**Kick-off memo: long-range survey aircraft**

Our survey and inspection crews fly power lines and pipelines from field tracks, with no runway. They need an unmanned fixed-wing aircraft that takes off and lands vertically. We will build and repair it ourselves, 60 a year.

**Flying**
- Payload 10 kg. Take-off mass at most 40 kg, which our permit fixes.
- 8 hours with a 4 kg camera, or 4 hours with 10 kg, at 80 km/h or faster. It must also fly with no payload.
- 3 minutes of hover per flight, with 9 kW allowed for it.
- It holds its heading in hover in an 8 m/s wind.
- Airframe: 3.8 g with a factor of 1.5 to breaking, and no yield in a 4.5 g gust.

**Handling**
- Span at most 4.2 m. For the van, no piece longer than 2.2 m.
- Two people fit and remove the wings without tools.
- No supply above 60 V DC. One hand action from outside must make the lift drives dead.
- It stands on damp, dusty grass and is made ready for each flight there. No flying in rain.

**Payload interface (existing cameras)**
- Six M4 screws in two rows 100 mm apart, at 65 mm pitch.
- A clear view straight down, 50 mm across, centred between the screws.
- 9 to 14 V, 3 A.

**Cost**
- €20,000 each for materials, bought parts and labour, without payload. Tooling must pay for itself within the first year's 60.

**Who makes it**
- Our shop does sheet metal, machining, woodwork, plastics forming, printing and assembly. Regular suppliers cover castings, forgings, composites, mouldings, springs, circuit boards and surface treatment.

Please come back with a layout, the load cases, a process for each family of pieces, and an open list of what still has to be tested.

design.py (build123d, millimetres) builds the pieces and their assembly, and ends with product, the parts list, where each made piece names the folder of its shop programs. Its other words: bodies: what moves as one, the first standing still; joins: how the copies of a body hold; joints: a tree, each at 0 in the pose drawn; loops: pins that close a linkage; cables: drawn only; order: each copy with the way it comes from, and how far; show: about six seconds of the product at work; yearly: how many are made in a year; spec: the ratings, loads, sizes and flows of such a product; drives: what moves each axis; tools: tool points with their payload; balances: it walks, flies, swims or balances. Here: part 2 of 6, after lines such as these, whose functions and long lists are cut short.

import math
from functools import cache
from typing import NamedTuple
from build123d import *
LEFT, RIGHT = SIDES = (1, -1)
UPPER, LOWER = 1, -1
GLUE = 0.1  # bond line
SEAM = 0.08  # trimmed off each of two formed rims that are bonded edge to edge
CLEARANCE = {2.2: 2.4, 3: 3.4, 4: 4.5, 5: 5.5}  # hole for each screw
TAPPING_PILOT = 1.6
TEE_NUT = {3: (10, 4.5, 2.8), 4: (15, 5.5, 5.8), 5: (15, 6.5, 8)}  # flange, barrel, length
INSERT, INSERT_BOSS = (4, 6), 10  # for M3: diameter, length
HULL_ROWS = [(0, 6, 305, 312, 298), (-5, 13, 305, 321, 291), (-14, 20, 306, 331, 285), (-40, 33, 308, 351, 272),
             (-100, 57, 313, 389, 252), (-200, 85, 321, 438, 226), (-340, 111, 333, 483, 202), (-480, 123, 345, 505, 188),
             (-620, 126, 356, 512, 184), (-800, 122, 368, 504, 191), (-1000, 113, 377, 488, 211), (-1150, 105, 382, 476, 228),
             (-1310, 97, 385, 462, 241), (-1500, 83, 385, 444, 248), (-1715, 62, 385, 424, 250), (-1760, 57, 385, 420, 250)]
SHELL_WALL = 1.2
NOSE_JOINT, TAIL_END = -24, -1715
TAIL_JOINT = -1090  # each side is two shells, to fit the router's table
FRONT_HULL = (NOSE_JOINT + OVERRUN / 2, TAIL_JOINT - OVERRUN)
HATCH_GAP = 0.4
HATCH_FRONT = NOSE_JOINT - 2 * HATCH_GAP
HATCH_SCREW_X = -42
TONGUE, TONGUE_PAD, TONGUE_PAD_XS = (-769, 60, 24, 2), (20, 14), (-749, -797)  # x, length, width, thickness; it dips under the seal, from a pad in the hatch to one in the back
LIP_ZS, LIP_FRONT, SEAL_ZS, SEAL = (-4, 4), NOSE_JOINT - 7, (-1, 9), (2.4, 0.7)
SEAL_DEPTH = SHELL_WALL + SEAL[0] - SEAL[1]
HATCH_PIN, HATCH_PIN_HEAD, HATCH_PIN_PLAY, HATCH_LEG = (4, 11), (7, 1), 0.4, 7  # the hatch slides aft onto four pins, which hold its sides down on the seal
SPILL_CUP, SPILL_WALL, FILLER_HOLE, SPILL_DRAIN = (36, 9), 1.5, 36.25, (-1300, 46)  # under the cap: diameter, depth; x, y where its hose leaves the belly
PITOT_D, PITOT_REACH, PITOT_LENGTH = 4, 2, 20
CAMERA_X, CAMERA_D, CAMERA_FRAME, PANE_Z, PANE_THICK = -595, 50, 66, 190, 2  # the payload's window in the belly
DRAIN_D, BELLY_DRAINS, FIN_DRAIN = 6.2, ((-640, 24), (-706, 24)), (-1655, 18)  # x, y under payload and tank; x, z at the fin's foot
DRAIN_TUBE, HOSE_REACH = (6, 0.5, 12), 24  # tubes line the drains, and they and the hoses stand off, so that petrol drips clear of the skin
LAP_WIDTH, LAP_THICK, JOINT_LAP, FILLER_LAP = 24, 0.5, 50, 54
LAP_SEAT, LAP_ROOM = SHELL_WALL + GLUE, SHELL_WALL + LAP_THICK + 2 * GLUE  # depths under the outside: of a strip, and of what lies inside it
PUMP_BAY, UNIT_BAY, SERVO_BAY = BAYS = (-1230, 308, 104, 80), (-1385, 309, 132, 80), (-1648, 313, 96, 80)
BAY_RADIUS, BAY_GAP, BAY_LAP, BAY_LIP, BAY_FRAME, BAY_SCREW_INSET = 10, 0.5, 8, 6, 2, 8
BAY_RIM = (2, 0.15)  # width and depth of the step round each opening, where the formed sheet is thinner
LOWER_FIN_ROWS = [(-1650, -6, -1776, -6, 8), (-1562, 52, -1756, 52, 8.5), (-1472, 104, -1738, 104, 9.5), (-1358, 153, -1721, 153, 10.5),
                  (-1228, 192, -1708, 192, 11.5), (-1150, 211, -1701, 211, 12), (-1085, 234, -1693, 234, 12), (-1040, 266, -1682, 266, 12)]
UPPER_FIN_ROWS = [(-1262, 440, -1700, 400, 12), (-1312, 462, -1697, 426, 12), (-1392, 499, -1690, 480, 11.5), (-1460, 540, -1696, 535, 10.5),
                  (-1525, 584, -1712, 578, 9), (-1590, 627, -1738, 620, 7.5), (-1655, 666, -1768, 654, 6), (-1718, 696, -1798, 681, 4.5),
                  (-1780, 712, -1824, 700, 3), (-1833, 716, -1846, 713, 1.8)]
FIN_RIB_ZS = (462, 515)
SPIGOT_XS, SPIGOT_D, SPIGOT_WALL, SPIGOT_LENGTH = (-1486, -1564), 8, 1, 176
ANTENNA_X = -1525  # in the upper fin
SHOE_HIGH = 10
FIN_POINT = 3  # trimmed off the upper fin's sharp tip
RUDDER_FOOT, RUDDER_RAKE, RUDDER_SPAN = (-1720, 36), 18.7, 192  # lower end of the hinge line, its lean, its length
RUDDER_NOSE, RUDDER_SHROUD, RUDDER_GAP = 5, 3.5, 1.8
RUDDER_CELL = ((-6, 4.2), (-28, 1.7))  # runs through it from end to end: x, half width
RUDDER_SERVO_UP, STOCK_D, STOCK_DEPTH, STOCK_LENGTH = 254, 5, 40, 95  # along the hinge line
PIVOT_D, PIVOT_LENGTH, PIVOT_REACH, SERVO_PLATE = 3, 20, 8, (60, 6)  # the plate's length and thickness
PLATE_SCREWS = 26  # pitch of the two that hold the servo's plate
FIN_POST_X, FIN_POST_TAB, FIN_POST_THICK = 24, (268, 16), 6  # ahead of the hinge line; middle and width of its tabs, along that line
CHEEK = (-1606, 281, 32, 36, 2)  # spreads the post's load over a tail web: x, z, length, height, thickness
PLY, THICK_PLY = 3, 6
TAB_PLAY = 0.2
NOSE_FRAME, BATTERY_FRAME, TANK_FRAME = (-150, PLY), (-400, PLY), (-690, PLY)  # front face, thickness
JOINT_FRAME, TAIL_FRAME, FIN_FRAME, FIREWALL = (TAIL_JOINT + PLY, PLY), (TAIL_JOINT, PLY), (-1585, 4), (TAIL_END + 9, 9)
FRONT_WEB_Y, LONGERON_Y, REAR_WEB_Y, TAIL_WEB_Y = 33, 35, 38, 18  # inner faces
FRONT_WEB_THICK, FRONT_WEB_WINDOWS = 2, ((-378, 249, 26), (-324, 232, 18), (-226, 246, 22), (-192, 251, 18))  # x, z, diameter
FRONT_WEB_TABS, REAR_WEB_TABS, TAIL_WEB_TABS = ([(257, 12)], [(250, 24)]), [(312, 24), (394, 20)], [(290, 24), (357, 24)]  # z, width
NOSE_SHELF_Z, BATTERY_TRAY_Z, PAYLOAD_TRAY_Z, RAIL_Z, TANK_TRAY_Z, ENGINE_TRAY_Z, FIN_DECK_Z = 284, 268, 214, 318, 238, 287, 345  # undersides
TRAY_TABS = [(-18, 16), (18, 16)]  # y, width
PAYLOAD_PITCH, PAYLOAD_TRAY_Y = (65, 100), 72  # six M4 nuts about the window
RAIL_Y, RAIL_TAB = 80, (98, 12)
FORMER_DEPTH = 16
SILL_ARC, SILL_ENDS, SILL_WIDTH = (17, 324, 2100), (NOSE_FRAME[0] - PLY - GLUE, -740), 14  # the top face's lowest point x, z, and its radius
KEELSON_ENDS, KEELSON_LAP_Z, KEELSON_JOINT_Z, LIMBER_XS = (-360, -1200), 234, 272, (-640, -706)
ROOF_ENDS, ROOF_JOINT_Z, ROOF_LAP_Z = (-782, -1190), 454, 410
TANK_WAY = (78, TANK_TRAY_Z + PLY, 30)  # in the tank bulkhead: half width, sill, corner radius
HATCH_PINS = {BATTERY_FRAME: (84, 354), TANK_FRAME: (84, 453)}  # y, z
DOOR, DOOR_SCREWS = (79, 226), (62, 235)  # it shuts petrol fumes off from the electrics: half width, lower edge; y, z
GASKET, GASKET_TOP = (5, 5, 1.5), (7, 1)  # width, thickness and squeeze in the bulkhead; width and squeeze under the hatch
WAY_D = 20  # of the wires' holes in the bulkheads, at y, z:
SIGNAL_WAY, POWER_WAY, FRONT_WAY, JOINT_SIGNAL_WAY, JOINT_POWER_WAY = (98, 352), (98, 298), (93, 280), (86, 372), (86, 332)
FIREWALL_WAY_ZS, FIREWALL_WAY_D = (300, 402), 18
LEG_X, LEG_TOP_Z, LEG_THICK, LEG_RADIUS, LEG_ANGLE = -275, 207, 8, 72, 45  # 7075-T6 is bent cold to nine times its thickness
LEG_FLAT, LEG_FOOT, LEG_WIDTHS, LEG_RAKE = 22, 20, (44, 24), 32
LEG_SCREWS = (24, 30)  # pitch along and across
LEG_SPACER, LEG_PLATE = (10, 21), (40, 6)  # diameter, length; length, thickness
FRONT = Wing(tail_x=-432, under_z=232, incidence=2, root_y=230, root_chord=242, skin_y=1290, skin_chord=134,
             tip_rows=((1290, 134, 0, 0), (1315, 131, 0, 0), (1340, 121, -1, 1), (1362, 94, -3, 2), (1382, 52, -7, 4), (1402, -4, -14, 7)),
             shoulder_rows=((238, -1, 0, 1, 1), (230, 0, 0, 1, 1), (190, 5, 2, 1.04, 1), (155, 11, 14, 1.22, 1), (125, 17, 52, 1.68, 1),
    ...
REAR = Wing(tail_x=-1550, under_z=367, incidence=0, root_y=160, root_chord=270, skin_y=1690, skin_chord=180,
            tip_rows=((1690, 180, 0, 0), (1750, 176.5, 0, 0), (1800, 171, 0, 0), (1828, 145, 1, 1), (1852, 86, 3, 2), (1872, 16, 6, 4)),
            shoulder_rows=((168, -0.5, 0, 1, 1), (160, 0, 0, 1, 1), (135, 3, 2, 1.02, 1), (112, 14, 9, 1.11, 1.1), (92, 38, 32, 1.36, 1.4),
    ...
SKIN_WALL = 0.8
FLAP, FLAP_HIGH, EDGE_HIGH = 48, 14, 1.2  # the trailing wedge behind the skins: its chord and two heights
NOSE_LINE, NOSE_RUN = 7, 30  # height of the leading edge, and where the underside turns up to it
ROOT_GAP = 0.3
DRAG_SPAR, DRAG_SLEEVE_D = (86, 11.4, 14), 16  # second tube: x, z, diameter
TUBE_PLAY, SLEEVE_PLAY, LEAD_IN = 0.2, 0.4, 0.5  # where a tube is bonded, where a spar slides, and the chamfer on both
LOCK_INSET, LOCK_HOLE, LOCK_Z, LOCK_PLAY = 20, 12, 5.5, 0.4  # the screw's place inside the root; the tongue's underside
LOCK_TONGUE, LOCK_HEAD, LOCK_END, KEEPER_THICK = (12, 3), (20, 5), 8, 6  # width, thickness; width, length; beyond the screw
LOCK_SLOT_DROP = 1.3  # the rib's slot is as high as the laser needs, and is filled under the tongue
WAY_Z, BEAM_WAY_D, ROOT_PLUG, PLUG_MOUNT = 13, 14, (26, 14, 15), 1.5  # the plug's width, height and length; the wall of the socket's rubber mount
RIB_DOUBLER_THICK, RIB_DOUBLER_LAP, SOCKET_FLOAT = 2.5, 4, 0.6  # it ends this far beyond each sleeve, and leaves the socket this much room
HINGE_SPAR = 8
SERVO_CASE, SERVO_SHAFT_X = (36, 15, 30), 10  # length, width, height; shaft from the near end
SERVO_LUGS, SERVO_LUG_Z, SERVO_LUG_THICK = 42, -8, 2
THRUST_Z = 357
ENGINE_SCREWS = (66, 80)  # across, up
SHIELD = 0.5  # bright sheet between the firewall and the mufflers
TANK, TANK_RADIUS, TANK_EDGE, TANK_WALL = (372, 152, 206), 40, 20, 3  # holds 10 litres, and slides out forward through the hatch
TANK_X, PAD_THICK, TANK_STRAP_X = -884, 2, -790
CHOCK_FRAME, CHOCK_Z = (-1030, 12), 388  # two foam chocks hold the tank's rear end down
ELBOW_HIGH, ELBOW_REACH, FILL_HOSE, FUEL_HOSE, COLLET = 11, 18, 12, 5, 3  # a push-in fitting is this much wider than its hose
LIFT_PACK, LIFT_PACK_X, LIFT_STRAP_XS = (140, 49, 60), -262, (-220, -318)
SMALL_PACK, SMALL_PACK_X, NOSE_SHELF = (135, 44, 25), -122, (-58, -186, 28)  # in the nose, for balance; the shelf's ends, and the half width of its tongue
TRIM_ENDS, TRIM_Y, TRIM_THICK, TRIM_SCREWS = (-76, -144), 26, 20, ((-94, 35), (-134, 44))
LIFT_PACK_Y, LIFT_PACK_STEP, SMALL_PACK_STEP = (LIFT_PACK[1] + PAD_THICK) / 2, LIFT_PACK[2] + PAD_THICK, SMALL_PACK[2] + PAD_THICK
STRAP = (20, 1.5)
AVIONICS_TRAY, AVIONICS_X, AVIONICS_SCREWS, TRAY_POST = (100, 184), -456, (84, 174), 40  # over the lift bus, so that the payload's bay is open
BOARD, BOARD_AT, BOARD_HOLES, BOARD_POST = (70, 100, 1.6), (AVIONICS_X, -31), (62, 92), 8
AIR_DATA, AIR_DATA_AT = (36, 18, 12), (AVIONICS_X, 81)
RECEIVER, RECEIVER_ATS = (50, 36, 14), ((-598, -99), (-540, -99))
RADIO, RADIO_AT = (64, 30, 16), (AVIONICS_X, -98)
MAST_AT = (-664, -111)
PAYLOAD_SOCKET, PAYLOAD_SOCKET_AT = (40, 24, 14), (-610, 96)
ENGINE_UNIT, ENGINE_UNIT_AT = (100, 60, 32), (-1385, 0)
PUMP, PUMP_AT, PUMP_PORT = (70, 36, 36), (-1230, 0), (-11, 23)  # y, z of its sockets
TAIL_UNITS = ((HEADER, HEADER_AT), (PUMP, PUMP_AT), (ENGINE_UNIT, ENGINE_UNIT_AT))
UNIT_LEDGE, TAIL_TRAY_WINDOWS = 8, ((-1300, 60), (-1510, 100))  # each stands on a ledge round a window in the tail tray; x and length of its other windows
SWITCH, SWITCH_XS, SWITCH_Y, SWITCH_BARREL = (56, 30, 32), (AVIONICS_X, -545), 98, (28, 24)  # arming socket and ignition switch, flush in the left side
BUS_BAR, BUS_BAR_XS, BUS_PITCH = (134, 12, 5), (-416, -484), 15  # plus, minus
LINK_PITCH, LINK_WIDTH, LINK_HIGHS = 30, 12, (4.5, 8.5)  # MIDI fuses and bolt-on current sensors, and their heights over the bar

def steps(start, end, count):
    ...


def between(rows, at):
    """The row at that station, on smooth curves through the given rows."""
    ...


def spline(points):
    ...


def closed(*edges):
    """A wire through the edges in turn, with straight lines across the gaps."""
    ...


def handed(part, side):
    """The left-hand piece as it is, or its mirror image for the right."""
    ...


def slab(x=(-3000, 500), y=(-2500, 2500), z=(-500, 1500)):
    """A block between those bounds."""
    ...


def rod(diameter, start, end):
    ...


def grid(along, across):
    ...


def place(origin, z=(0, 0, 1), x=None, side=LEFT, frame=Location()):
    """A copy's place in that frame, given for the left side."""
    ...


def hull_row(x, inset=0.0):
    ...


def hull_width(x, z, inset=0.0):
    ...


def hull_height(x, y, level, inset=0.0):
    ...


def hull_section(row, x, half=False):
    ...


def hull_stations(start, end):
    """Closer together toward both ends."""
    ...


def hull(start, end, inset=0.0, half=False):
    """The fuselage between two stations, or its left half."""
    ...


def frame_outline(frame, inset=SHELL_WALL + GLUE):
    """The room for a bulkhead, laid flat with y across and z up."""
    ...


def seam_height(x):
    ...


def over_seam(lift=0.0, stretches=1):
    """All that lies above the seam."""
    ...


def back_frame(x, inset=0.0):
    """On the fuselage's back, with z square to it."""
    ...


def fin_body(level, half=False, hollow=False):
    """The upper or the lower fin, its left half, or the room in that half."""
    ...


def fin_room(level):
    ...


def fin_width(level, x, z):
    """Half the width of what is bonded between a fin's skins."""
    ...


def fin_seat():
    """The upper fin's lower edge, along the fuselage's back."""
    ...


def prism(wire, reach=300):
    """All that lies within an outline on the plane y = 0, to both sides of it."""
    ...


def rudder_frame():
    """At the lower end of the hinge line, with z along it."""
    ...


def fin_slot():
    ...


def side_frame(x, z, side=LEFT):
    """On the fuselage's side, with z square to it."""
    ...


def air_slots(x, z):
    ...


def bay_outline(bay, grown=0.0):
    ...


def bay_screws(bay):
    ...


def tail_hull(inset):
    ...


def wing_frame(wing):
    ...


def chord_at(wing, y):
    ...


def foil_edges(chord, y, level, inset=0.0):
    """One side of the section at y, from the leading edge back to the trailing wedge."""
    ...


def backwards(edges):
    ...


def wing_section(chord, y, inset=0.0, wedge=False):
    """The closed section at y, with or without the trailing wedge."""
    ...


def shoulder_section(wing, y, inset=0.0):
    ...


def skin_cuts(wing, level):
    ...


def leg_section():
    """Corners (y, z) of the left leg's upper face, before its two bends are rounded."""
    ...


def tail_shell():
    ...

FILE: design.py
def make_tail_shell(side):
    """Half of the tail, with the rear wing's shoulder and the lower fin."""
    with BuildPart() as shell:
        add(handed(tail_shell(), side))
        for opening in [fin_slot()] if side == RIGHT else map(bay_outline, BAYS):
            add(prism(opening), mode=Mode.SUBTRACT)
        if side == LEFT:
            add([prism(bay_outline(bay, BAY_RIM[0])).cut(tail_hull(BAY_RIM[1])) for bay in BAYS], mode=Mode.SUBTRACT)
            add(rod(DRAIN_D, (FIN_DRAIN[0], 0, FIN_DRAIN[1]), (FIN_DRAIN[0], 20, FIN_DRAIN[1])), mode=Mode.SUBTRACT)
            add(rod(FUEL_HOSE + 0.2, (*SPILL_DRAIN, 220), (*SPILL_DRAIN, 270)), mode=Mode.SUBTRACT)
    return shell.part


def insert_frame(screw, wall=SHELL_WALL):
    """Under the skin that a screw holds."""
    return screw * Pos(0, 0, -wall - 2 * GLUE)


def insert_hole(screw, wall, diameter):
    return insert_frame(screw, wall) * rod(diameter, (0, 0, 1), (0, 0, -INSERT[1] - 1))


def make_bay_frame(bay):
    """Bonded inside the shell: it stiffens the opening, and seats the cover on threaded inserts"""
    inset = SHELL_WALL + GLUE
    with BuildPart() as frame:
        add(prism(bay_outline(bay, BAY_LAP)))
        add([prism(bay_outline(bay, -BAY_LIP)), tail_hull(inset + BAY_FRAME)], mode=Mode.SUBTRACT)
        add([insert_frame(screw) * rod(INSERT_BOSS, (0, 0, 1), (0, 0, -INSERT[1] - 1)) for screw in bay_screws(bay)])
        add(tail_hull(inset), mode=Mode.INTERSECT)
        if bay is SERVO_BAY:  # its lower edge is square to the skin, where that turns under
            add(side_frame(bay[0], bay[1] - bay[3] / 2 - BAY_LAP / 2) * slab(x=(-80, 80), y=(0, 20), z=(-10, 10)), mode=Mode.SUBTRACT)
        add([insert_hole(screw, SHELL_WALL, INSERT[0] if bay is SERVO_BAY else INSERT[0] + GLUE) for screw in bay_screws(bay)], mode=Mode.SUBTRACT)
    return frame.part


def make_bay_cover(bay):
    """Flush in the shell; the pump's cover lets out the air that has passed the tank"""
    with BuildPart() as cover:
        add(prism(bay_outline(bay, -BAY_GAP)))
        add(tail_hull(0), mode=Mode.INTERSECT)
        add(tail_hull(SHELL_WALL + GLUE), mode=Mode.SUBTRACT)
        with Locations(*bay_screws(bay)):
            Cylinder(CLEARANCE[3] / 2, 10, mode=Mode.SUBTRACT)
        if bay is PUMP_BAY:
            add([prism(slot) for slot in air_slots(*bay[:2])], mode=Mode.SUBTRACT)
    return cover.part


def make_hatch_skin(side):
    """Half of the hatch, which is parted along its crown so that the router can hold it"""
    with BuildPart() as skin:
        add(hull(*FRONT_HULL, 0, True))
        add(hull(*FRONT_HULL, SHELL_WALL, True), mode=Mode.SUBTRACT)
        add(slab(x=(HATCH_FRONT, TAIL_JOINT), y=(SEAM, FRONT.root_y)), mode=Mode.INTERSECT)
        add(over_seam(HATCH_GAP), mode=Mode.INTERSECT)
        with Locations(back_frame(HATCH_SCREW_X)):
            Cylinder(CLEARANCE[3] / 2, 10, mode=Mode.SUBTRACT)
    return handed(skin.part, side)


def make_lap_strip(level, span, width=LAP_WIDTH, holes=(), diameter=0):
    """Bought flat, and bonded inside the seam along the belly or the back; its holes are punched"""
    def section(x):
        outer, inner = ([(x, y, hull_height(x, y, level, LAP_SEAT + depth)) for y in steps(-width / 2, width / 2, 9)] for depth in (0, LAP_THICK))
        return Face(Wire.make_polygon(outer + inner[::-1]))

    with BuildPart() as strip:
        loft([section(x) for x in hull_stations(*span)])
        if holes:
            with Locations(*holes):
                Cylinder(diameter / 2, 30, mode=Mode.SUBTRACT)
    return strip.part


def make_joint_strip():
    """Wound round the two bulkheads of the joint, so that the front and the tail shells both lap it"""
    front, rear = TAIL_JOINT + JOINT_LAP / 2, TAIL_JOINT - JOINT_LAP / 2
    with BuildPart() as strip:
        add(hull(front, rear, LAP_SEAT))
        add(hull(front + 2, rear - 2, LAP_SEAT + LAP_THICK), mode=Mode.SUBTRACT)
    return strip.part


def make_camera_frame():
    """Bonded inside the belly, round the payload's window"""
    with BuildPart() as frame:
        with BuildSketch(Plane.XY.offset(PANE_Z)):
            with Locations((CAMERA_X, 0)):
                Circle(CAMERA_FRAME / 2)
                Circle(CAMERA_D / 2, mode=Mode.SUBTRACT)
        extrude(amount=-10)
        add(hull(CAMERA_X + CAMERA_FRAME, CAMERA_X - CAMERA_FRAME, LAP_SEAT), mode=Mode.INTERSECT)
    return frame.part


def make_camera_pane():
    with BuildPart() as pane:
        Cylinder(CAMERA_FRAME / 2, PANE_THICK, align=(Align.CENTER, Align.CENTER, Align.MIN))
    return pane.part


def tongue_frame(x=TONGUE[0], layers=2):
    """That many sheets under the back, at that x."""
    return back_frame(TONGUE[0], SHELL_WALL) * Pos(x - TONGUE[0], 0, -0.3 - layers * TONGUE[3])


def make_hatch_tongue():
    return make_pad(*TONGUE[1:])


def make_tongue_pad():
    return make_pad(*TONGUE_PAD, TONGUE[3])


@cache
def along_seam(depths, heights):
    """Inside the left shell's edge: between two depths under the outside, and two heights from the seam."""
    with BuildPart() as band:
        add(hull(*FRONT_HULL, depths[0], True))
        add(over_seam(heights[0], 12) - over_seam(heights[1], 12) & slab(x=(LIP_FRONT - GLUE, TAIL_JOINT), y=(SEAM, FRONT.root_y)), mode=Mode.INTERSECT)
        add(hull(*FRONT_HULL, depths[1], True), mode=Mode.SUBTRACT)
    return band.part


def make_hatch_lip(side):
    """Bought flat, and bonded inside the shell's edge"""
    return handed(along_seam((LAP_SEAT, LAP_SEAT + LAP_THICK), LIP_ZS), side)


def make_hatch_seal(side):
    """Its foot is bonded behind the lip, and its bead is drawn free, into the hatch"""
    with BuildPart() as seal:
        add(along_seam((SHELL_WALL - SEAL[1], SEAL_DEPTH), SEAL_ZS))
        add(slab() - over_seam(LIP_ZS[1] + GLUE) - hull(*FRONT_HULL, LAP_ROOM, True), mode=Mode.SUBTRACT)
    return handed(seal.part, side)


def make_nose_seal():
    """Runs the seal on over the nose, behind the cap's lip"""
    with BuildPart() as seal:
        add(hull(LIP_FRONT, LIP_FRONT - 3.5, SHELL_WALL - 0.5))
        add(hull(LIP_FRONT + 1, LIP_FRONT - 5, LAP_ROOM + 0.4), mode=Mode.SUBTRACT)
        add(over_seam(SEAL_ZS[1]), mode=Mode.INTERSECT)
    return seal.part


def seal_way(frame, play=TAB_PLAY):
    """What a frame gives up to the lip and the seal."""
    low, high = seam_height(frame[0]) + LIP_ZS[0] - play, seam_height(rear_face(frame)) + SEAL_ZS[1] + play
    return cut_out(0, (low + high) / 2, 400, high - low) - frame_outline(frame, SEAL_DEPTH + play)


def make_hatch_pin():
    """Its head lies on z = 0, and its nose is tapered."""
    (diameter, length), (head, high) = HATCH_PIN, HATCH_PIN_HEAD
    return turned((0, -length), (diameter / 2 - 1, -length), (diameter / 2, 2 - length), (diameter / 2, 0), (head / 2, 0), (head / 2, high), (0, high))


def hatch_pins(frame, diameter):
    y, z = HATCH_PINS[frame]
    return [(side * y, z, diameter) for side in SIDES]


def hatch_nut_frame():
    return back_frame(HATCH_SCREW_X) * Pos(0, 0, -LAP_ROOM - 0.1)


def make_nose_cap():
    """With a lip inside the shells, a seat for the airspeed probe and a ledge for the hatch screw."""
    nose_z, lip = HULL_ROWS[0][2], LIP_FRONT
    with BuildPart() as cap:
        add(hull(0, NOSE_JOINT))
        hatch_way = Solid.extrude(Face(hull_section(hull_row(HATCH_FRONT, SHELL_WALL + GLUE), HATCH_FRONT)), (8, 0, 0))  # the hatch slides over its rear edge
        add(slab(x=(HATCH_FRONT, NOSE_JOINT + 6), z=(seam_height(NOSE_JOINT), 400)) - hatch_way, mode=Mode.SUBTRACT)
        add(hull(NOSE_JOINT + 4, lip, SHELL_WALL + 2 * GLUE))
        add(hull(-8, lip - 2, 3.2), mode=Mode.SUBTRACT)
        with BuildSketch(hatch_nut_frame() * Pos(0, 0, -0.5)):
            with Locations((8, 0)):
                RectangleRounded(28, 11, 3)
        extrude(amount=-7)
        with Locations(hatch_nut_frame()):  # the hatch bears on this boss
            Cylinder(INSERT[0], 1, align=(Align.CENTER, Align.CENTER, Align.MAX))
            Cylinder(INSERT[0] / 2 + GLUE / 2, 18, mode=Mode.SUBTRACT)
        add(rod(PITOT_D + 0.2, (1, 0, nose_z), (-12, 0, nose_z)), mode=Mode.SUBTRACT)
    return cap.part


def make_fin_skin(side):
    with BuildPart() as skin:
        add(fin_body(UPPER, True))
        add(fin_room(UPPER), mode=Mode.SUBTRACT)
        add(slab(x=(UPPER_FIN_ROWS[-1][2] + FIN_POINT, 0), y=(SEAM, 50)), mode=Mode.INTERSECT)
        seat = fin_seat()
        add(prism(closed(seat, Edge.make_line((TAIL_END, 0, 300), ((seat @ 0).X, 0, 300)))), mode=Mode.SUBTRACT)
    return handed(skin.part, side)


def make_fin_rib(index):
    z = FIN_RIB_ZS[index]
    stations = steps(-1370 - 80 * index, -1660, 7)
    edge = [(x, min(fin_width(UPPER, x, z + dz) for dz in (0, PLY))) for x in stations]
    with BuildPart() as rib:
        extrude(Face(closed(spline(edge), spline([(x, -y) for x, y in edge[::-1]]))), PLY, dir=(0, 0, 1))
        with Locations(*[(x, 0) for x in (*SPIGOT_XS, ANTENNA_X)]):
            Hole((SPIGOT_D + TUBE_PLAY) / 2)
    return rib.part


def make_tube(diameter, wall, length):
    with BuildPart() as tube:
        with BuildSketch():
            Circle(diameter / 2)
            Circle(diameter / 2 - wall, mode=Mode.SUBTRACT)
        extrude(amount=length)
    return tube.part


def make_fin_spigot():
    return make_tube(SPIGOT_D, SPIGOT_WALL, SPIGOT_LENGTH)


def make_fin_shoe():
    """The rear foot: a wear strip whose tongue stands in the lower fin and carries the rudder's pivot."""
    lead, trail = between([(z, x) for x, z, *_ in LOWER_FIN_ROWS], SHOE_HIGH)[0], LOWER_FIN_ROWS[0][2] + 6
    with BuildPart() as shoe:
        with BuildSketch(Plane.XZ):
            Polygon((trail - 3, 0), (lead - 14, 0), (lead, SHOE_HIGH), (trail, SHOE_HIGH), align=None)
        extrude(amount=9, both=True)
        with BuildSketch():
            with Locations(((lead + trail) / 2 - 1, 0)):
                Ellipse((lead - trail) / 2, 8)
        extrude(amount=SHOE_HIGH, mode=Mode.INTERSECT)
        add(slab(x=(RUDDER_FOOT[0] - 14, RUDDER_FOOT[0] + 44), y=(-3.6, 3.6), z=(SHOE_HIGH, 50)) & rudder_frame() * slab(z=(-60, -RUDDER_GAP)))
        add(rudder_frame() * rod(PIVOT_D + 0.1, (0, 0, 0), (0, 0, PIVOT_REACH - PIVOT_LENGTH)), mode=Mode.SUBTRACT)
    return shoe.part


def make_rudder():
    """In the frame of its hinge line."""
    with BuildPart() as rudder:
        add(rudder_frame().inverse() * fin_body(LOWER))
        add(slab(x=(-39, 0), z=(0, RUDDER_SPAN)), mode=Mode.INTERSECT)
        Cylinder(RUDDER_NOSE, RUDDER_SPAN, align=(Align.CENTER, Align.CENTER, Align.MIN))
        for z in (0, RUDDER_SPAN - 4):  # eased for the corners of the notch
            add(slab(x=(0.5, 10), z=(z, z + 4)) - rod(2 * RUDDER_NOSE - 2, (0, 0, z), (0, 0, z + 4)), mode=Mode.SUBTRACT)
        extrude(outline_of(*RUDDER_CELL, *((x, -y) for x, y in RUDDER_CELL[::-1])), RUDDER_SPAN, dir=UP, mode=Mode.SUBTRACT)
        add(rod(PIVOT_D + 0.3, (0, 0, 0), (0, 0, PIVOT_REACH + 0.2)), mode=Mode.SUBTRACT)  # its floor rests on the pivot's end
        add(rod(STOCK_D + 0.2, (0, 0, RUDDER_SPAN), (0, 0, RUDDER_SPAN - STOCK_DEPTH - 1)), mode=Mode.SUBTRACT)
    return rudder.part


def make_rudder_stock():
    with BuildPart() as stock:
        Cylinder(STOCK_D / 2, STOCK_LENGTH, align=(Align.CENTER, Align.CENTER, Align.MIN))
    return stock.part


# ================================================================ fuselage frame
def rear_face(frame):
    return frame[0] - frame[1]


def frame_place(frame):
    return Plane.YZ.offset(rear_face(frame)).location


def web_slots(y, tabs, thick=PLY):
    return [(side * (y + thick / 2), z, thick, width) for side in SIDES for z, width in tabs]


def longeron_notches(z, level):
    """Open toward the belly or the back, and ending at that height."""
    return web_slots(LONGERON_Y, [(z + level * 50, 100)])


def tray_slots(z, tabs=TRAY_TABS, thick=PLY):
    return [(y, z + thick / 2, width, thick) for y, width in tabs]


def rail_slots():
    return tray_slots(RAIL_Z, [(side * RAIL_TAB[0], RAIL_TAB[1]) for side in SIDES])


def window(half_width, low, high, radius=12):
    with BuildSketch() as opening:
        with Locations((0, (low + high) / 2)):
            RectangleRounded(2 * half_width, high - low, radius)
    return opening.sketch


def sill_height(frame):
    """The top of a bulkhead's horns."""
    return round(seam_height(frame[0]) + 2)


def sill_width(frame):
    """Half the clear width between a bulkhead's horns."""
    return round(hull_width(frame[0], sill_height(frame)) - FORMER_DEPTH - 6)


def sill_angle(x):
    return math.asin((SILL_ARC[0] - x) / SILL_ARC[2])


def sill_point(angle, depth=0.0):
    """(x, z) on the sill's arc, that far under its top face."""
    x, z, radius = SILL_ARC
    return x - (radius + depth) * math.sin(angle), z + radius - (radius + depth) * math.cos(angle)


def sill_edges(angle):
    """y of the sill's inner and outer edge."""
    outer = hull_width(*sill_point(angle), SHELL_WALL + GLUE)
    return outer - SILL_WIDTH, outer


def sill_angles():
    return steps(*map(sill_angle, SILL_ENDS), 17)


def sill_notches(frame):
    front, rear = sill_angle(frame[0]), sill_angle(rear_face(frame))
    low, high = sill_point(front)[1] - THICK_PLY / math.cos(front), sill_point(rear)[1]
    inner = min(sill_edges(angle)[0] for angle in (front, rear))
    return [(side * (inner + SILL_WIDTH), (low + high) / 2, 2 * SILL_WIDTH, high - low) for side in SIDES]


def make_sill(side):
    """Bent hot, and bonded under the hatch's edge, where it takes the fuselage's bending and twist."""
    def section(angle):
        (inner, outer), ((x0, z0), (x1, z1)) = sill_edges(angle), (sill_point(angle, depth) for depth in (0, THICK_PLY))
        return outline_of((x0, inner, z0), (x0, outer, z0), (x1, outer, z1), (x1, inner, z1))

    with BuildPart() as sill:
        loft([section(angle) for angle in sill_angles()])
    return handed(sill.part, side)

def lap_notch(frame, level):
    """Room for the seam's strip, at the keel or the crown."""
    z = level * min(level * hull_height(x, LAP_WIDTH / 2, level, LAP_ROOM) for x in (frame[0], rear_face(frame)))
    return cut_out(0, z + level * 10, LAP_WIDTH + 2 * TAB_PLAY, 20)


def bulkhead(frame, slots, windows, holes=(), open_top=False, tongue=None, inset=LAP_SEAT):
    """A frame across the fuselage: slots (y, z, width, height) take the tabs of webs and trays; holes are (y, z, diameter)."""
    with BuildPart() as part:
        with BuildSketch():
            add(frame_outline(frame, inset))
            if tongue:
                Polygon(*tongue, align=None)
            if open_top:
                add([window(200, sill_height(frame), 600), lap_notch(frame, LOWER), seal_way(frame)], mode=Mode.SUBTRACT)
            for opening in windows:
                add(opening, mode=Mode.SUBTRACT)
            for y, z, width, high in slots:
                with Locations((y, z)):
                    Rectangle(width + TAB_PLAY, high + TAB_PLAY, mode=Mode.SUBTRACT)
            for y, z, diameter in holes:
                with Locations((y, z)):
                    Circle(diameter / 2, mode=Mode.SUBTRACT)
        extrude(amount=frame[1])
    return part.part


def cable_ways(*ways):
    return [(side * y, z, WAY_D) for y, z in ways for side in SIDES]


def make_nose_bulkhead():
    slots = web_slots(FRONT_WEB_Y, FRONT_WEB_TABS[0], FRONT_WEB_THICK) + tray_slots(BATTERY_TRAY_Z)
    return bulkhead(NOSE_FRAME, slots, [window(sill_width(NOSE_FRAME), NOSE_SHELF_Z, 400)], open_top=True)


def make_battery_bulkhead():
    slots = web_slots(FRONT_WEB_Y, FRONT_WEB_TABS[1], FRONT_WEB_THICK) + tray_slots(BATTERY_TRAY_Z) + tray_slots(PAYLOAD_TRAY_Z, thick=THICK_PLY)
    slots += rail_slots() + sill_notches(BATTERY_FRAME) + longeron_notches(KEELSON_LAP_Z, LOWER)
    windows = [window(TANK_WAY[0], BATTERY_TRAY_Z + 3 * PLY, 450)]
    return bulkhead(BATTERY_FRAME, slots, windows, cable_ways(FRONT_WAY) + hatch_pins(BATTERY_FRAME, HATCH_PIN[0] + GLUE), open_top=True)


def tank_way(grown=0.0):
    half, sill, radius = TANK_WAY
    return window(half + grown, sill - grown, 600, radius + grown)


def door_screws():
    return [(side * DOOR_SCREWS[0], DOOR_SCREWS[1]) for side in SIDES]


def make_tank_bulkhead():
    slots = tray_slots(PAYLOAD_TRAY_Z, thick=THICK_PLY) + rail_slots() + sill_notches(TANK_FRAME) + longeron_notches(PAYLOAD_TRAY_Z, LOWER)
    nuts = [(y, z, TEE_NUT[3][1]) for y, z in door_screws()]
    return bulkhead(TANK_FRAME, slots, [tank_way()], nuts + cable_ways(SIGNAL_WAY, POWER_WAY) + hatch_pins(TANK_FRAME, HATCH_PIN[0] + GLUE), open_top=True)


def door_frame():
    return TANK_FRAME[0] + PLY, PLY


def former_frame(frame):
    """A hatch former lies ahead of its bulkhead by the thickness of the tank's door."""
    return frame[0] + 2 * PLY, PLY


def make_tank_door():
    """Screwed on at the foot; the hatch's rear former holds its top."""
    with BuildPart() as door:
        with BuildSketch():
            add(frame_outline(door_frame(), 3))
            add(window(*DOOR, 600, 8), mode=Mode.INTERSECT)
            with Locations(*door_screws()):
                Circle(CLEARANCE[3] / 2, mode=Mode.SUBTRACT)
        extrude(amount=PLY)
    return door.part


def gasket_frame():
    return TANK_FRAME[0], GASKET[1]


def make_door_gasket():
    """Bonded behind the door, and squeezed into the bulkhead's opening and under the hatch."""
    (width, thick, squeeze), top = GASKET, SHELL_WALL - GASKET_TOP[1]
    with BuildPart() as gasket:
        with BuildSketch():
            add([tank_way(squeeze), window(200, sill_height(TANK_FRAME) + GLUE, 600)])
            add(frame_outline(gasket_frame(), top), mode=Mode.INTERSECT)
            add(seal_way(gasket_frame(), 0), mode=Mode.SUBTRACT)
            with BuildSketch(mode=Mode.SUBTRACT):
                add(tank_way(squeeze - width))
                add(frame_outline(gasket_frame(), top + GASKET_TOP[0]), mode=Mode.INTERSECT)
        extrude(amount=thick)
    return gasket.part


def joint_frame(frame, slots):
    """It stands in by the thickness of the joint's strip."""
    notches = longeron_notches(KEELSON_JOINT_Z, LOWER) + longeron_notches(ROOF_JOINT_Z, UPPER)
    windows = [window(26, 300, 466), *(cut_out(side * 62, z, 26, 44, 12) for side in SIDES for z in (290, 414))]
    return bulkhead(frame, slots + notches, windows, cable_ways(JOINT_SIGNAL_WAY, JOINT_POWER_WAY), inset=LAP_ROOM)


def make_joint_bulkhead():
    """Ends the front shells, and is bonded face to face with the tail bulkhead."""
    return joint_frame(JOINT_FRAME, tray_slots(TANK_TRAY_Z))


def make_tail_bulkhead():
    return joint_frame(TAIL_FRAME, tray_slots(ENGINE_TRAY_Z) + web_slots(REAR_WEB_Y, REAR_WEB_TABS))


def make_fin_bulkhead():
    """Its tongue runs down the lower fin and keeps its skins apart."""
    edge = [(min(fin_width(LOWER, x, z) for x in (FIN_FRAME[0], rear_face(FIN_FRAME))), z) for z in (70, 100, 150, 200, 256)]
    slots = tray_slots(ENGINE_TRAY_Z, [(0, 20)]) + web_slots(REAR_WEB_Y, REAR_WEB_TABS) + web_slots(TAIL_WEB_Y, TAIL_WEB_TABS)
    return bulkhead(FIN_FRAME, slots, [window(12, 298, 410, 8)], tongue=edge + [(-y, z) for y, z in edge[::-1]])


def firewall_holes(stud):
    return [(y, THRUST_Z + z, stud) for y, z in grid(*ENGINE_SCREWS)] + [(0, z, FIREWALL_WAY_D) for z in FIREWALL_WAY_ZS]


def make_firewall():
    slots = [Pos(y, z) * SlotCenterToCenter(high, width + TAB_PLAY, rotation=90) for y, z, width, high in web_slots(TAIL_WEB_Y, TAIL_WEB_TABS)]  # routed
    return bulkhead(FIREWALL, [], slots, firewall_holes(TEE_NUT[5][1]))


def make_heat_shield():
    """Clamped on the firewall by the engine's standoffs."""
    return bulkhead((TAIL_END, SHIELD), [], [], firewall_holes(CLEARANCE[5]))


def make_hatch_former(seat):
    """An arch bonded into the hatch; its legs pass inside the seal, and slide onto the pins of that bulkhead."""
    frame, (y, z) = former_frame(seat), HATCH_PINS[seat]
    with BuildPart() as former:
        with BuildSketch():
            add(frame_outline(frame))
            add([window(200, 0, seam_height(rear_face(frame)) + SEAL_ZS[1] + 1, 1), lap_notch(frame, UPPER)], mode=Mode.SUBTRACT)
            add(window(y + HATCH_LEG - 1, z - HATCH_LEG, 600, 4) & frame_outline(frame, SEAL_DEPTH + 1))
            add(window(y - HATCH_LEG, 0, z + 2 * HATCH_LEG, 1) & frame_outline(frame, FORMER_DEPTH / 2), mode=Mode.SUBTRACT)
            add(frame_outline(frame, FORMER_DEPTH + 4) & window(y - HATCH_LEG, z, 600, 1), mode=Mode.SUBTRACT)
            add([round_hole(*hole) for hole in hatch_pins(seat, HATCH_PIN[0] + HATCH_PIN_PLAY)], mode=Mode.SUBTRACT)
        extrude(amount=PLY)
    return former.part


def panel(front, rear, outline, tabs, cuts=(), rear_tabs=None, thick=PLY):
    """A web or tray between two bulkheads, with tabs (middle, width) into them."""
    with BuildPart() as part:
        with BuildSketch():
            add(outline)
            for x, row in ((rear_face(front), tabs), (rear[0], rear_tabs or tabs)):
                for middle, width in row:
                    with Locations((x, middle)):
                        Rectangle(2 * PLY, width)
            for cut in cuts:
                add(cut, mode=Mode.SUBTRACT)
        extrude(amount=thick)
    return part.part


def outline_of(*points):
    return Face(Wire.make_polygon(points))


def tray_outline(front, rear, half_front, half_rear):
    return outline_of((rear[0], -half_rear), (rear_face(front), -half_front), (rear_face(front), half_front), (rear[0], half_rear))


def cut_out(x, y, length, width, radius=0.0, angle=0.0):
    with BuildSketch() as cut:
        with Locations((x, y)):
            RectangleRounded(length, width, radius, rotation=angle) if radius else Rectangle(length, width, rotation=angle)
    return cut.sketch


def round_hole(x, y, diameter):
    return Face(Wire.make_circle(diameter / 2, Plane((x, y, 0))))


def sleeve_holes(wing):
    centres = [(wing_frame(wing) * Pos(x, 0, z)).position for x, z, *_ in (wing.spar, DRAG_SPAR)]
    return [round_hole(p.X, p.Z, d + TUBE_PLAY) for p, d in zip(centres, (wing.doubler[0], DRAG_SLEEVE_D))]


def web_place(side, y, thick=PLY):
    return Plane.XZ.offset(-side * (y + thick / 2) - thick / 2).location


def longeron_edge(level, start, end):
    """Along the belly or the back; it steps in under the joint's strip."""
    front, rear = (TAIL_JOINT + way * (JOINT_LAP / 2 + 1) for way in (1, -1))
    stretches = ((start, front, LAP_SEAT), (front, rear, LAP_ROOM), (rear, end, LAP_SEAT))
    return [spline([(x, hull_height(x, LONGERON_Y + PLY, level, inset)) for x in steps(a, b, 3 + round((a - b) / 40))]) for a, b, inset in stretches]


def longeron(level, ends, corners, cuts=()):
    """Its free edge runs through the corners, from the rear forward."""
    with BuildPart() as part:
        with BuildSketch():
            add(Face(closed(*longeron_edge(level, *ends), *(Edge.make_line(a, b) for a, b in zip(corners, corners[1:])))))
            for cut in cuts:
                add(cut, mode=Mode.SUBTRACT)
        extrude(amount=PLY, dir=(0, 0, 1))
    return part.part


def make_keelson():
    """Laps the front web, and runs on under the payload, the tank and the tail tray."""
    (start, end), battery, tank, joint = KEELSON_ENDS, rear_face(BATTERY_FRAME), rear_face(TANK_FRAME), rear_face(TAIL_FRAME)
    corners = [(end, ENGINE_TRAY_Z), (joint, ENGINE_TRAY_Z), (joint, KEELSON_JOINT_Z), (JOINT_FRAME[0] + 3, KEELSON_JOINT_Z), (tank_tray_end(), TANK_TRAY_Z),
               (tank, TANK_TRAY_Z), (tank, PAYLOAD_TRAY_Z), (battery, PAYLOAD_TRAY_Z), (battery, KEELSON_LAP_Z), (start, KEELSON_LAP_Z)]
    limbers = [round_hole(x, hull_height(x, LONGERON_Y, LOWER), 2 * DRAIN_TUBE[0]) for x in LIMBER_XS]
    return longeron(LOWER, KEELSON_ENDS, corners, [*limbers, strap_notch(TANK_STRAP_X, TANK_TRAY_Z), cut_out(-1154, 261, 64, 26, 12)])


def make_roof_longeron():
    """From the hatch's end to the rear web, which it laps."""
    (start, end), joint = ROOF_ENDS, rear_face(TAIL_FRAME)
    roof = hull_height(start, LONGERON_Y + PLY, UPPER, LAP_SEAT)
    return longeron(UPPER, ROOF_ENDS, [(end, ROOF_LAP_Z), (joint - 16, ROOF_LAP_Z), (joint, ROOF_JOINT_Z), (JOINT_FRAME[0], ROOF_JOINT_Z), (start - 90, roof - 24), (start, roof - 6)])


def strap_notch(x, z):
    return cut_out(x, z, STRAP[0] + 2, 2 * STRAP[1] + 1)


def make_front_web():
    """Aluminium, as it carries the front wing's sleeves and the leg plate."""
    start, end = rear_face(NOSE_FRAME), BATTERY_FRAME[0]
    keel = spline([(x, hull_height(x, LONGERON_Y, LOWER, SHELL_WALL + 0.6)) for x in steps(end, start, 6)])
    outline = Face(closed(keel, Edge.make_line((start, BATTERY_TRAY_Z), (end, BATTERY_TRAY_Z))))
    cuts = [*sleeve_holes(FRONT), *(strap_notch(x, BATTERY_TRAY_Z) for x in LIFT_STRAP_XS), *(round_hole(*hole) for hole in FRONT_WEB_WINDOWS)]
    leg = cut_out(LEG_X, LEG_TOP_Z + LEG_SPACER[1] + LEG_PLATE[1] / 2, LEG_PLATE[0] - 10 + TAB_PLAY, LEG_PLATE[1] + TAB_PLAY)
    return panel(NOSE_FRAME, BATTERY_FRAME, outline, FRONT_WEB_TABS[0], [*cuts, leg], FRONT_WEB_TABS[1], FRONT_WEB_THICK)


def make_rear_web():
    """Carries the rear wing's sleeves and the fin deck; pump and control unit come out through its windows."""
    start, end, low = rear_face(TAIL_FRAME), FIN_FRAME[0], ENGINE_TRAY_Z + PLY
    outline = outline_of((end, low), (start, low), (start, 430), (end, 418))
    windows = [cut_out(-1135, 360, 46, 96, 20), cut_out(PUMP_AT[0], 350, 108, 100, 16), cut_out(ENGINE_UNIT_AT[0], 326, 124, 52, 12)]
    windows += [cut_out(sum(SPIGOT_XS) / 2, z, 66, 32, 15) for z in (318, 383)]
    deck = cut_out(sum(SPIGOT_XS) / 2, FIN_DECK_Z + PLY / 2, 60 + TAB_PLAY, PLY + TAB_PLAY)
    return panel(TAIL_FRAME, FIN_FRAME, outline, REAR_WEB_TABS, [*sleeve_holes(REAR), *windows, deck])


def rudder_servo_frame():
    return place((0, 0, RUDDER_SERVO_UP), z=(0, 0, -1), x=(-1, 0, 0), frame=rudder_frame())


def servo_middle():
    return SERVO_CASE[0] / 2 - SERVO_SHAFT_X


def servo_lug_xs():
    return [servo_middle() + way * SERVO_LUGS / 2 for way in (-1, 1)]


def servo_plate_frame():
    return rudder_servo_frame() * Pos(servo_middle(), 0, SERVO_LUG_Z + SERVO_LUG_THICK)


def fin_post_frame():
    """Ahead of the rudder, with x across the fin and y up the hinge line."""
    return rudder_frame() * Plane.YZ.offset(FIN_POST_X).location


def make_fin_post():
    """Aluminium: it closes the lower fin, and carries the tail's weight from the shoe up into the tail webs' cheeks."""
    (middle, tab), edge = FIN_POST_TAB, []
    for up in steps(-RUDDER_GAP, middle - 2 * tab, 9):
        faces = [(fin_post_frame() * Pos(0, up, z)).position for z in (0, FIN_POST_THICK)]
        edge.append((min(fin_width(LOWER, point.X, point.Z) for point in faces), up))
    edge += [(TAIL_WEB_Y, middle - tab), (TAIL_WEB_Y, middle + tab / 2 + 2)]
    with BuildPart() as post:
        with BuildSketch():
            Polygon(*edge, *[(-y, up) for y, up in edge[::-1]], align=None)
            with Locations((0, middle)):
                Rectangle(2 * (TAIL_WEB_Y + PLY + CHEEK[4]), tab)
        extrude(amount=FIN_POST_THICK)
    return post.part


def fin_post_slot():
    seat = (fin_post_frame() * Pos(0, FIN_POST_TAB[0], FIN_POST_THICK / 2)).position
    return cut_out(seat.X, seat.Z, FIN_POST_THICK + TAB_PLAY, FIN_POST_TAB[1] + TAB_PLAY, angle=-RUDDER_RAKE)


def make_cheek():
    with BuildPart() as cheek:
        with BuildSketch():
            add(cut_out(*CHEEK[:4], 4))
            add(fin_post_slot(), mode=Mode.SUBTRACT)
        extrude(amount=CHEEK[4])
    return cheek.part


def plate_screws():
    """(x, z) of the two screws through the left tail web."""
    return [tuple((servo_plate_frame() * Pos(way * PLATE_SCREWS / 2, 0, SERVO_PLATE[1] / 2)).position)[::2] for way in (1, -1)]


def make_tail_web():
    """Ties the firewall to the fin bulkhead, and carries the fin post; the rudder's servo lifts out through its window, with its plate."""
    start, end = rear_face(FIN_FRAME), FIREWALL[0]
    outline = outline_of((end, 262), (start, 262), (start, 410), (end, 410))
    screws = [round_hole(x, z, CLEARANCE[3]) for x, z in plate_screws()]
    return panel(FIN_FRAME, FIREWALL, outline, TAIL_WEB_TABS, [fin_post_slot(), *screws, cut_out((start + end) / 2, 342, 76, 80, 16)])


def cross_plate(length, web_y, tab, thick, cuts):
    """A plate between two webs, with a tab through each."""
    with BuildPart() as plate:
        with BuildSketch():
            Rectangle(length, 2 * web_y)
            Rectangle(tab, 2 * (web_y + PLY))
            for cut in cuts:
                add(cut, mode=Mode.SUBTRACT)
        extrude(amount=thick)
    return plate.part


def make_servo_plate():
    """It slides between the tail webs, and is tapped M3 in its left edge."""
    length, thick = SERVO_PLATE
    with BuildPart() as plate:
        with BuildSketch():
            with Locations((0, TAB_PLAY / 2)):
                Rectangle(length, 2 * TAIL_WEB_Y - TAB_PLAY)
            Rectangle(SERVO_CASE[0] + 0.4, SERVO_CASE[1] + 0.4, mode=Mode.SUBTRACT)
            with GridLocations(SERVO_LUGS, 1, 2, 1):
                Circle((TAPPING_PILOT + 0.2) / 2, mode=Mode.SUBTRACT)
        extrude(amount=thick)
        for x in (-PLATE_SCREWS / 2, PLATE_SCREWS / 2):
            add(rod(3, (x, TAIL_WEB_Y, thick / 2), (x, 0, thick / 2)), mode=Mode.SUBTRACT)
    return plate.part


def make_fin_deck():
    middle = sum(SPIGOT_XS) / 2
    return cross_plate(104, REAR_WEB_Y, 60, PLY, [cut_out(0, 0, 46, 50, 10), *(round_hole(x - middle, 0, SPIGOT_D + TUBE_PLAY) for x in SPIGOT_XS)])


def make_leg_plate():
    return cross_plate(LEG_PLATE[0], FRONT_WEB_Y, LEG_PLATE[0] - 10, LEG_PLATE[1], [round_hole(x, y, 5) for x, y in grid(*LEG_SCREWS)])


def strap_slots(x, width):
    """Beside what is strapped to a tray."""
    return [cut_out(x, side * (width / 2 + STRAP[1] / 2 + 0.5), STRAP[0] + 2, 3) for side in SIDES]


def make_battery_tray():
    slots = [slot for x in LIFT_STRAP_XS for slot in strap_slots(x, 2 * LIFT_PACK_Y + LIFT_PACK[1])]
    windows = [cut_out(x, 0, 46, 50, 10) for x in (LIFT_PACK_X, -364)]
    return panel(NOSE_FRAME, BATTERY_FRAME, tray_outline(NOSE_FRAME, BATTERY_FRAME, 54, 74), TRAY_TABS, slots + windows)


def make_nose_shelf():
    """Bonded to both shells; its tongue lies in the nose bulkhead's window."""
    (start, end, half), stations = NOSE_SHELF, steps(NOSE_SHELF[0], NOSE_FRAME[0], 5)
    left, right = (spline([(x, side * hull_width(x, NOSE_SHELF_Z, LAP_SEAT)) for x in stations[::side]]) for side in SIDES)
    with BuildPart() as shelf:
        with BuildSketch():
            add([Face(closed(left, right)), cut_out((start + end) / 2 - 2, 0, start - end - 4, 2 * half, 4)])
            add(strap_slots(SMALL_PACK_X, SMALL_PACK[1]) + [round_hole(x, y, TEE_NUT[3][1]) for x, y in trim_screws()], mode=Mode.SUBTRACT)
        extrude(amount=PLY, dir=(0, 0, 1))
    return shelf.part


def trim_screws():
    return [(x, side * y) for side in SIDES for x, y in TRIM_SCREWS]


def make_trim_weight():
    """Its outer edge follows the nose; the right one is the left one turned over."""
    front, rear = ((x, round(hull_width(x, NOSE_SHELF_Z + PLY, LAP_SEAT)) - 2) for x in TRIM_ENDS)
    with BuildPart() as weight:
        with BuildSketch() as outline:
            Polygon((rear[0], TRIM_Y), (front[0], TRIM_Y), front, rear, align=None)
            fillet(outline.vertices(), 4)
            with Locations(*TRIM_SCREWS):
                Circle(CLEARANCE[3] / 2, mode=Mode.SUBTRACT)
        extrude(amount=TRIM_THICK)
    return weight.part


def payload_nuts():
    return [(CAMERA_X + k * PAYLOAD_PITCH[0], side * PAYLOAD_PITCH[1] / 2) for k in (1, 0, -1) for side in SIDES]


def bus_terminal_ys():
    return steps(3 * BUS_PITCH, -3 * BUS_PITCH, 7)


def bus_post_ys():
    return [side * 4 * BUS_PITCH for side in SIDES]


def link_x():
    """Of the posts at the far ends of the fuses and current sensors."""
    return BUS_BAR_XS[0] - LINK_PITCH


def bus_posts():
    """Under the bars, and under the fuses and sensors."""
    return [(x, y) for x in BUS_BAR_XS for y in bus_post_ys()], [(link_x(), y) for y in bus_terminal_ys()]


def make_payload_tray():
    """The customer's equipment is screwed down on its tee nuts, and looks out between them; the lift bus stands on its front end."""
    holes = [round_hole(x, y, TEE_NUT[4][1]) for x, y in payload_nuts()] + [round_hole(x, y, CLEARANCE[5]) for row in bus_posts() for x, y in row]
    outline = tray_outline(BATTERY_FRAME, TANK_FRAME, PAYLOAD_TRAY_Y, PAYLOAD_TRAY_Y)
    return panel(BATTERY_FRAME, TANK_FRAME, outline, TRAY_TABS, [*holes, round_hole(CAMERA_X, 0, CAMERA_FRAME + 2)], thick=THICK_PLY)


def tank_tray_width():
    """Half the width at which a strap leaves the tank's corners at 45 degrees."""
    return TANK[1] / 2 - TANK_RADIUS * (2 - math.sqrt(2)) - PAD_THICK


def tank_tray_end():
    """Behind this the keelsons rise on either side of the tray."""
    return TANK_X - TANK[0] / 2 + TANK_EDGE / 2


def make_tank_tray():
    half, start = tank_tray_width(), rear_face(gasket_frame()) - 1
    left = [(JOINT_FRAME[0], LONGERON_Y), (tank_tray_end(), LONGERON_Y), (tank_tray_end(), half), (start, half)]
    outline = outline_of(*[(x, -y) for x, y in left], *left[::-1])
    return panel(TANK_FRAME, JOINT_FRAME, outline, [], [cut_out(TANK_X, 0, 110, 50, 16)], TRAY_TABS)


def make_tank_chock():
    """Fills the corner between the tank, the roof longeron and the shell."""
    with BuildPart() as chock:
        with BuildSketch():
            add(frame_outline(CHOCK_FRAME))
            add(cut_out(LONGERON_Y + PLY + 100, CHOCK_Z + 100, 200, 200), mode=Mode.INTERSECT)
            add(cut_out(0, tank_z(), *TANK[1:], TANK_RADIUS), mode=Mode.SUBTRACT)
        extrude(amount=CHOCK_FRAME[1])
    return chock.part


def unit_screws(size, at=(0, 0)):
    """The two M3 holes in the base of a boxed unit."""
    return [(at[0] + way * (size[0] / 2 - 8), at[1]) for way in (1, -1)]


def make_engine_tray():
    """Header tank, pump and control unit are strapped to it, and come out through the side covers without a tool."""
    holes = [slot for size, (x, _) in TAIL_UNITS for slot in strap_slots(x, size[1])]
    windows = [cut_out(*where, size[0] - 2 * UNIT_LEDGE, size[1] - 2 * UNIT_LEDGE, 6) for size, where in TAIL_UNITS]
    windows += [cut_out(x, 0, length, 50, 14) for x, length in TAIL_TRAY_WINDOWS]
    outline = tray_outline(TAIL_FRAME, FIN_FRAME, REAR_WEB_Y + PLY, REAR_WEB_Y + PLY)
    return panel(TAIL_FRAME, FIN_FRAME, outline, TRAY_TABS, holes + windows, rear_tabs=[(0, 20)])


def avionics_screws():
    return [(AVIONICS_X + x, y) for x, y in grid(*AVIONICS_SCREWS)]


def shelf_screws(side):
    """Under the units on a shelf."""
    left = [*((SWITCH, (x, SWITCH_Y)) for x in SWITCH_XS), (PAYLOAD_SOCKET, PAYLOAD_SOCKET_AT)]
    right = [(RADIO, RADIO_AT), *((RECEIVER, at) for at in RECEIVER_ATS)]
    return [point for unit in (left if side == LEFT else right) for point in unit_screws(*unit)]


def make_side_rail(side):
    """A shelf along the payload bay: switches and payload socket on the left, radio and receivers on the right, the avionics tray over both."""
    start, end = rear_face(BATTERY_FRAME), TANK_FRAME[0]
    edge = spline([(x, side * hull_width(x, RAIL_Z, SHELL_WALL + GLUE)) for x in steps(end, start, 6)])
    outline = Face(closed(edge, Edge.make_line((start, side * RAIL_Y), (end, side * RAIL_Y))))
    holes = [round_hole(x, y, CLEARANCE[3]) for x, y in avionics_screws() + shelf_screws(side) if y * side > 0]
    holes += [round_hole(*MAST_AT, SPIGOT_D + TUBE_PLAY)] * (side == RIGHT)
    return panel(BATTERY_FRAME, TANK_FRAME, outline if side == LEFT else -outline, [(side * RAIL_TAB[0], RAIL_TAB[1])], holes)


def board_screws():
    return [(BOARD_AT[0] + x, BOARD_AT[1] + y) for x, y in grid(*BOARD_HOLES)]


def make_avionics_tray():
    with BuildPart() as tray:
        with BuildSketch():
            with Locations((AVIONICS_X, 0)):
                RectangleRounded(*AVIONICS_TRAY, 6)
            with Locations(*avionics_screws(), *board_screws(), *unit_screws(AIR_DATA, AIR_DATA_AT)):
                Circle(CLEARANCE[3] / 2, mode=Mode.SUBTRACT)
        extrude(amount=PLY)
    return tray.part


def make_pad(length, width, thick):
    with BuildPart() as pad:
        with BuildSketch():
            RectangleRounded(length, width, 4)
        extrude(amount=thick)
    return pad.part


def sleeve_section(wing, main):
    """Diameter and wall."""
    outer, spar = (wing.sleeve_d, wing.spar[2]) if main else (DRAG_SLEEVE_D, DRAG_SPAR[2])
    return outer, (outer - spar - SLEEVE_PLAY) / 2


def make_sleeve(wing, main):
    """Bonded across the fuselage, and countersunk at both mouths."""
    outer, wall = sleeve_section(wing, main)
    with BuildPart() as sleeve:
        add(make_tube(outer, wall, 2 * wing.root_y))
        chamfer(sleeve.edges().filter_by(GeomType.CIRCLE).sort_by(SortBy.RADIUS)[:2], LEAD_IN)
    return sleeve.part


def doubler_tube(wing):
    """Diameter, wall and length."""
    diameter, length = wing.doubler
    return diameter, (diameter - wing.sleeve_d - TUBE_PLAY) / 2, length


def make_front_sleeve_doubler():
    return make_tube(*doubler_tube(FRONT))


def make_rear_sleeve_doubler():
    """Chamfered to enter the webs, and countersunk for the sleeve; bonded to both with epoxy"""
    with BuildPart() as doubler:
        add(make_tube(*doubler_tube(REAR)))
        chamfer(doubler.edges().filter_by(GeomType.CIRCLE), LEAD_IN)
    return doubler.part


def plug_opening(wing, grown=0.0):
    return cut_out(wing.way_x, WAY_Z, ROOT_PLUG[0] + 2 * grown, ROOT_PLUG[1] + 2 * grown, 3 + grown)


def lock_slot(wing, low, high, play):
    return cut_out(wing.lock_x, (low + high) / 2, LOCK_TONGUE[0] + 2 * play, high - low)


def keeper_z():
    return LOCK_Z + LOCK_TONGUE[1]


def make_lock_keeper():
    """Bonded through the shoulder rib, over the tongue, and tapped M5; x runs outboard from the screw."""
    inside = LOCK_INSET - THICK_PLY
    with BuildPart() as keeper:
        with BuildSketch():
            add(cut_out((inside - LOCK_END) / 2, 0, inside + LOCK_END, LOCK_HEAD[0]))
            add(cut_out(LOCK_INSET / 2, 0, LOCK_INSET, LOCK_TONGUE[0] + 2 * LOCK_PLAY - TAB_PLAY))
            Circle(2.5, mode=Mode.SUBTRACT)
        extrude(amount=KEEPER_THICK)
    return keeper.part


def shoulder_blank(wing):
    """The inside of the shoulder's end, with the sleeves' holes."""
    section = Plane.XZ.to_local_coords(shoulder_section(wing, wing.root_y, SHELL_WALL + GLUE).moved(Pos(0, -wing.root_y, 0)))
    with BuildSketch() as blank:
        add(Face(section))
        add(cut_out(0, 0, 40, 40), mode=Mode.SUBTRACT)
        add([round_hole(*wing.spar[:2], wing.sleeve_d + TUBE_PLAY), round_hole(*DRAG_SPAR[:2], DRAG_SLEEVE_D + TUBE_PLAY)], mode=Mode.SUBTRACT)
    return blank.sketch


def make_shoulder_rib(wing):
    """Closes the shoulder, and holds the sleeves' ends, the root socket and the lock's keeper."""
    with BuildPart() as rib:
        with BuildSketch():
            add(shoulder_blank(wing))
            add([plug_opening(wing, PLUG_MOUNT + TAB_PLAY), lock_slot(wing, LOCK_Z - 2 * LOCK_PLAY, keeper_z() + KEEPER_THICK + GLUE, LOCK_PLAY)], mode=Mode.SUBTRACT)
        extrude(amount=THICK_PLY)
    return rib.part


def make_rib_doubler():
    """Bonded on the inner face of a rear shoulder rib: carries the pod's twist from sleeve to sleeve, round the socket's opening"""
    rear, front = DRAG_SPAR[0] - DRAG_SLEEVE_D / 2 - RIB_DOUBLER_LAP, REAR.spar[0] + REAR.sleeve_d / 2 + RIB_DOUBLER_LAP
    with BuildPart() as doubler:
        with BuildSketch():
            add(shoulder_blank(REAR))
            add(cut_out((rear + front) / 2, 0, front - rear, REAR.root_chord), mode=Mode.INTERSECT)
            add(plug_opening(REAR, SOCKET_FLOAT), mode=Mode.SUBTRACT)
        extrude(amount=RIB_DOUBLER_THICK)
    return doubler.part


def make_leg_bow():
    """Both front legs in one sprung strip."""
    (knee, _), (ankle, sole), (toe, _) = corners = leg_section()
    lap = LEG_THICK * math.tan(math.radians(LEG_ANGLE / 2))
    under = [(knee - lap, -LEG_THICK), (ankle - lap, sole - LEG_THICK), (toe, sole - LEG_THICK)]
    with BuildPart() as bow:
        with BuildSketch(Plane.YZ) as section:
            Polygon((0, -LEG_THICK), *under, *corners[::-1], (0, 0), align=None)
            for corner, radius in zip(corners[:2] + under[:2], (LEG_RADIUS + LEG_THICK, LEG_RADIUS, LEG_RADIUS, LEG_RADIUS + LEG_THICK)):
                fillet(section.vertices().sort_by_distance(corner)[0], radius)
        extrude(amount=LEG_RAKE + LEG_WIDTHS[0], both=True)
        slope = Plane((0, knee, 0), x_dir=(1, 0, 0), z_dir=(0, math.sin(math.radians(LEG_ANGLE)), math.cos(math.radians(LEG_ANGLE))))
        for way, (top, foot) in zip((1, -1), leg_edges()):
            start, end = leg_straight()
            with BuildSketch(slope):
                Polygon((top, -100), (top, start), (foot, end), (foot, end + 100), (way * 100, end + 100), (way * 100, -100), align=None)
            extrude(amount=100, both=True, mode=Mode.SUBTRACT)
        with Locations(*[(x, y) for x, y in grid(*LEG_SCREWS) if y > 0]):
            Hole(CLEARANCE[5] / 2)
        mirror(about=Plane.XZ)
    return bow.part


def leg_straight():
    """Start and end of a leg's straight part, along its upper face from the knee's corner."""
    knee, ankle, _ = leg_section()
    lap = math.tan(math.radians(LEG_ANGLE / 2))
    return (LEG_RADIUS + LEG_THICK) * lap, math.dist(knee, ankle) - LEG_RADIUS * lap


def leg_edges():
    """x of the front and of the rear edge, at the top and at the foot."""
    return [(way * LEG_WIDTHS[0] / 2, LEG_RAKE + way * LEG_WIDTHS[1] / 2) for way in (1, -1)]


def make_spacer(diameter, length):
    """For an M5 screw."""
    with BuildPart() as spacer:
        Cylinder(diameter / 2, length, align=(Align.CENTER, Align.CENTER, Align.MIN))
        chamfer(spacer.edges().filter_by(GeomType.CIRCLE), 0.5)
        Hole(CLEARANCE[5] / 2)
    return spacer.part

# ================================================================ wings
def make_wing_skin(wing, level, side):
    ends = [(chord_at(wing, y), y) for y in (wing.root_y + ROOT_GAP, wing.skin_y)]
    with BuildPart() as skin:
        loft([Face(closed(*foil_edges(*end, level), *backwards(foil_edges(*end, level, SKIN_WALL)))) for end in ends], ruled=True)
        add(slab(z=(NOSE_LINE + level * SEAM, level * 100)), mode=Mode.INTERSECT)
        for cut in skin_cuts(wing, level):
            extrude(cut, 60, both=True, mode=Mode.SUBTRACT)
    return handed(skin.part, side)


def rib_place(wing, side, y, thick):
    return wing_frame(wing) * Plane.XZ.offset(-side * (y + thick / 2) - thick / 2).location


def root_blank(wing):
    """The inside of the panel's root, with the spars' holes."""
    with BuildSketch() as blank:
        add(Face(Plane.XZ.to_local_coords(wing_section(chord_at(wing, core_span(wing, 0)[0]), 0, SKIN_WALL + GLUE))))
        add(cut_out(0, 0, 2 * (FLAP + HINGE_SPAR + GLUE), 80), mode=Mode.SUBTRACT)
        add([round_hole(x, z, diameter + TUBE_PLAY) for x, z, diameter, *_ in (wing.spar, DRAG_SPAR)], mode=Mode.SUBTRACT)
    return blank.sketch


def make_root_rib(wing):
    """Closes the root, holds the plug and the lock's tongue, and hands the panel's twist to the two spars"""
    with BuildPart() as rib:
        with BuildSketch():
            add(root_blank(wing))
            add([plug_opening(wing), lock_slot(wing, LOCK_Z - LOCK_SLOT_DROP, keeper_z() + GLUE, GLUE)], mode=Mode.SUBTRACT)
        extrude(amount=THICK_PLY)
    return rib.part
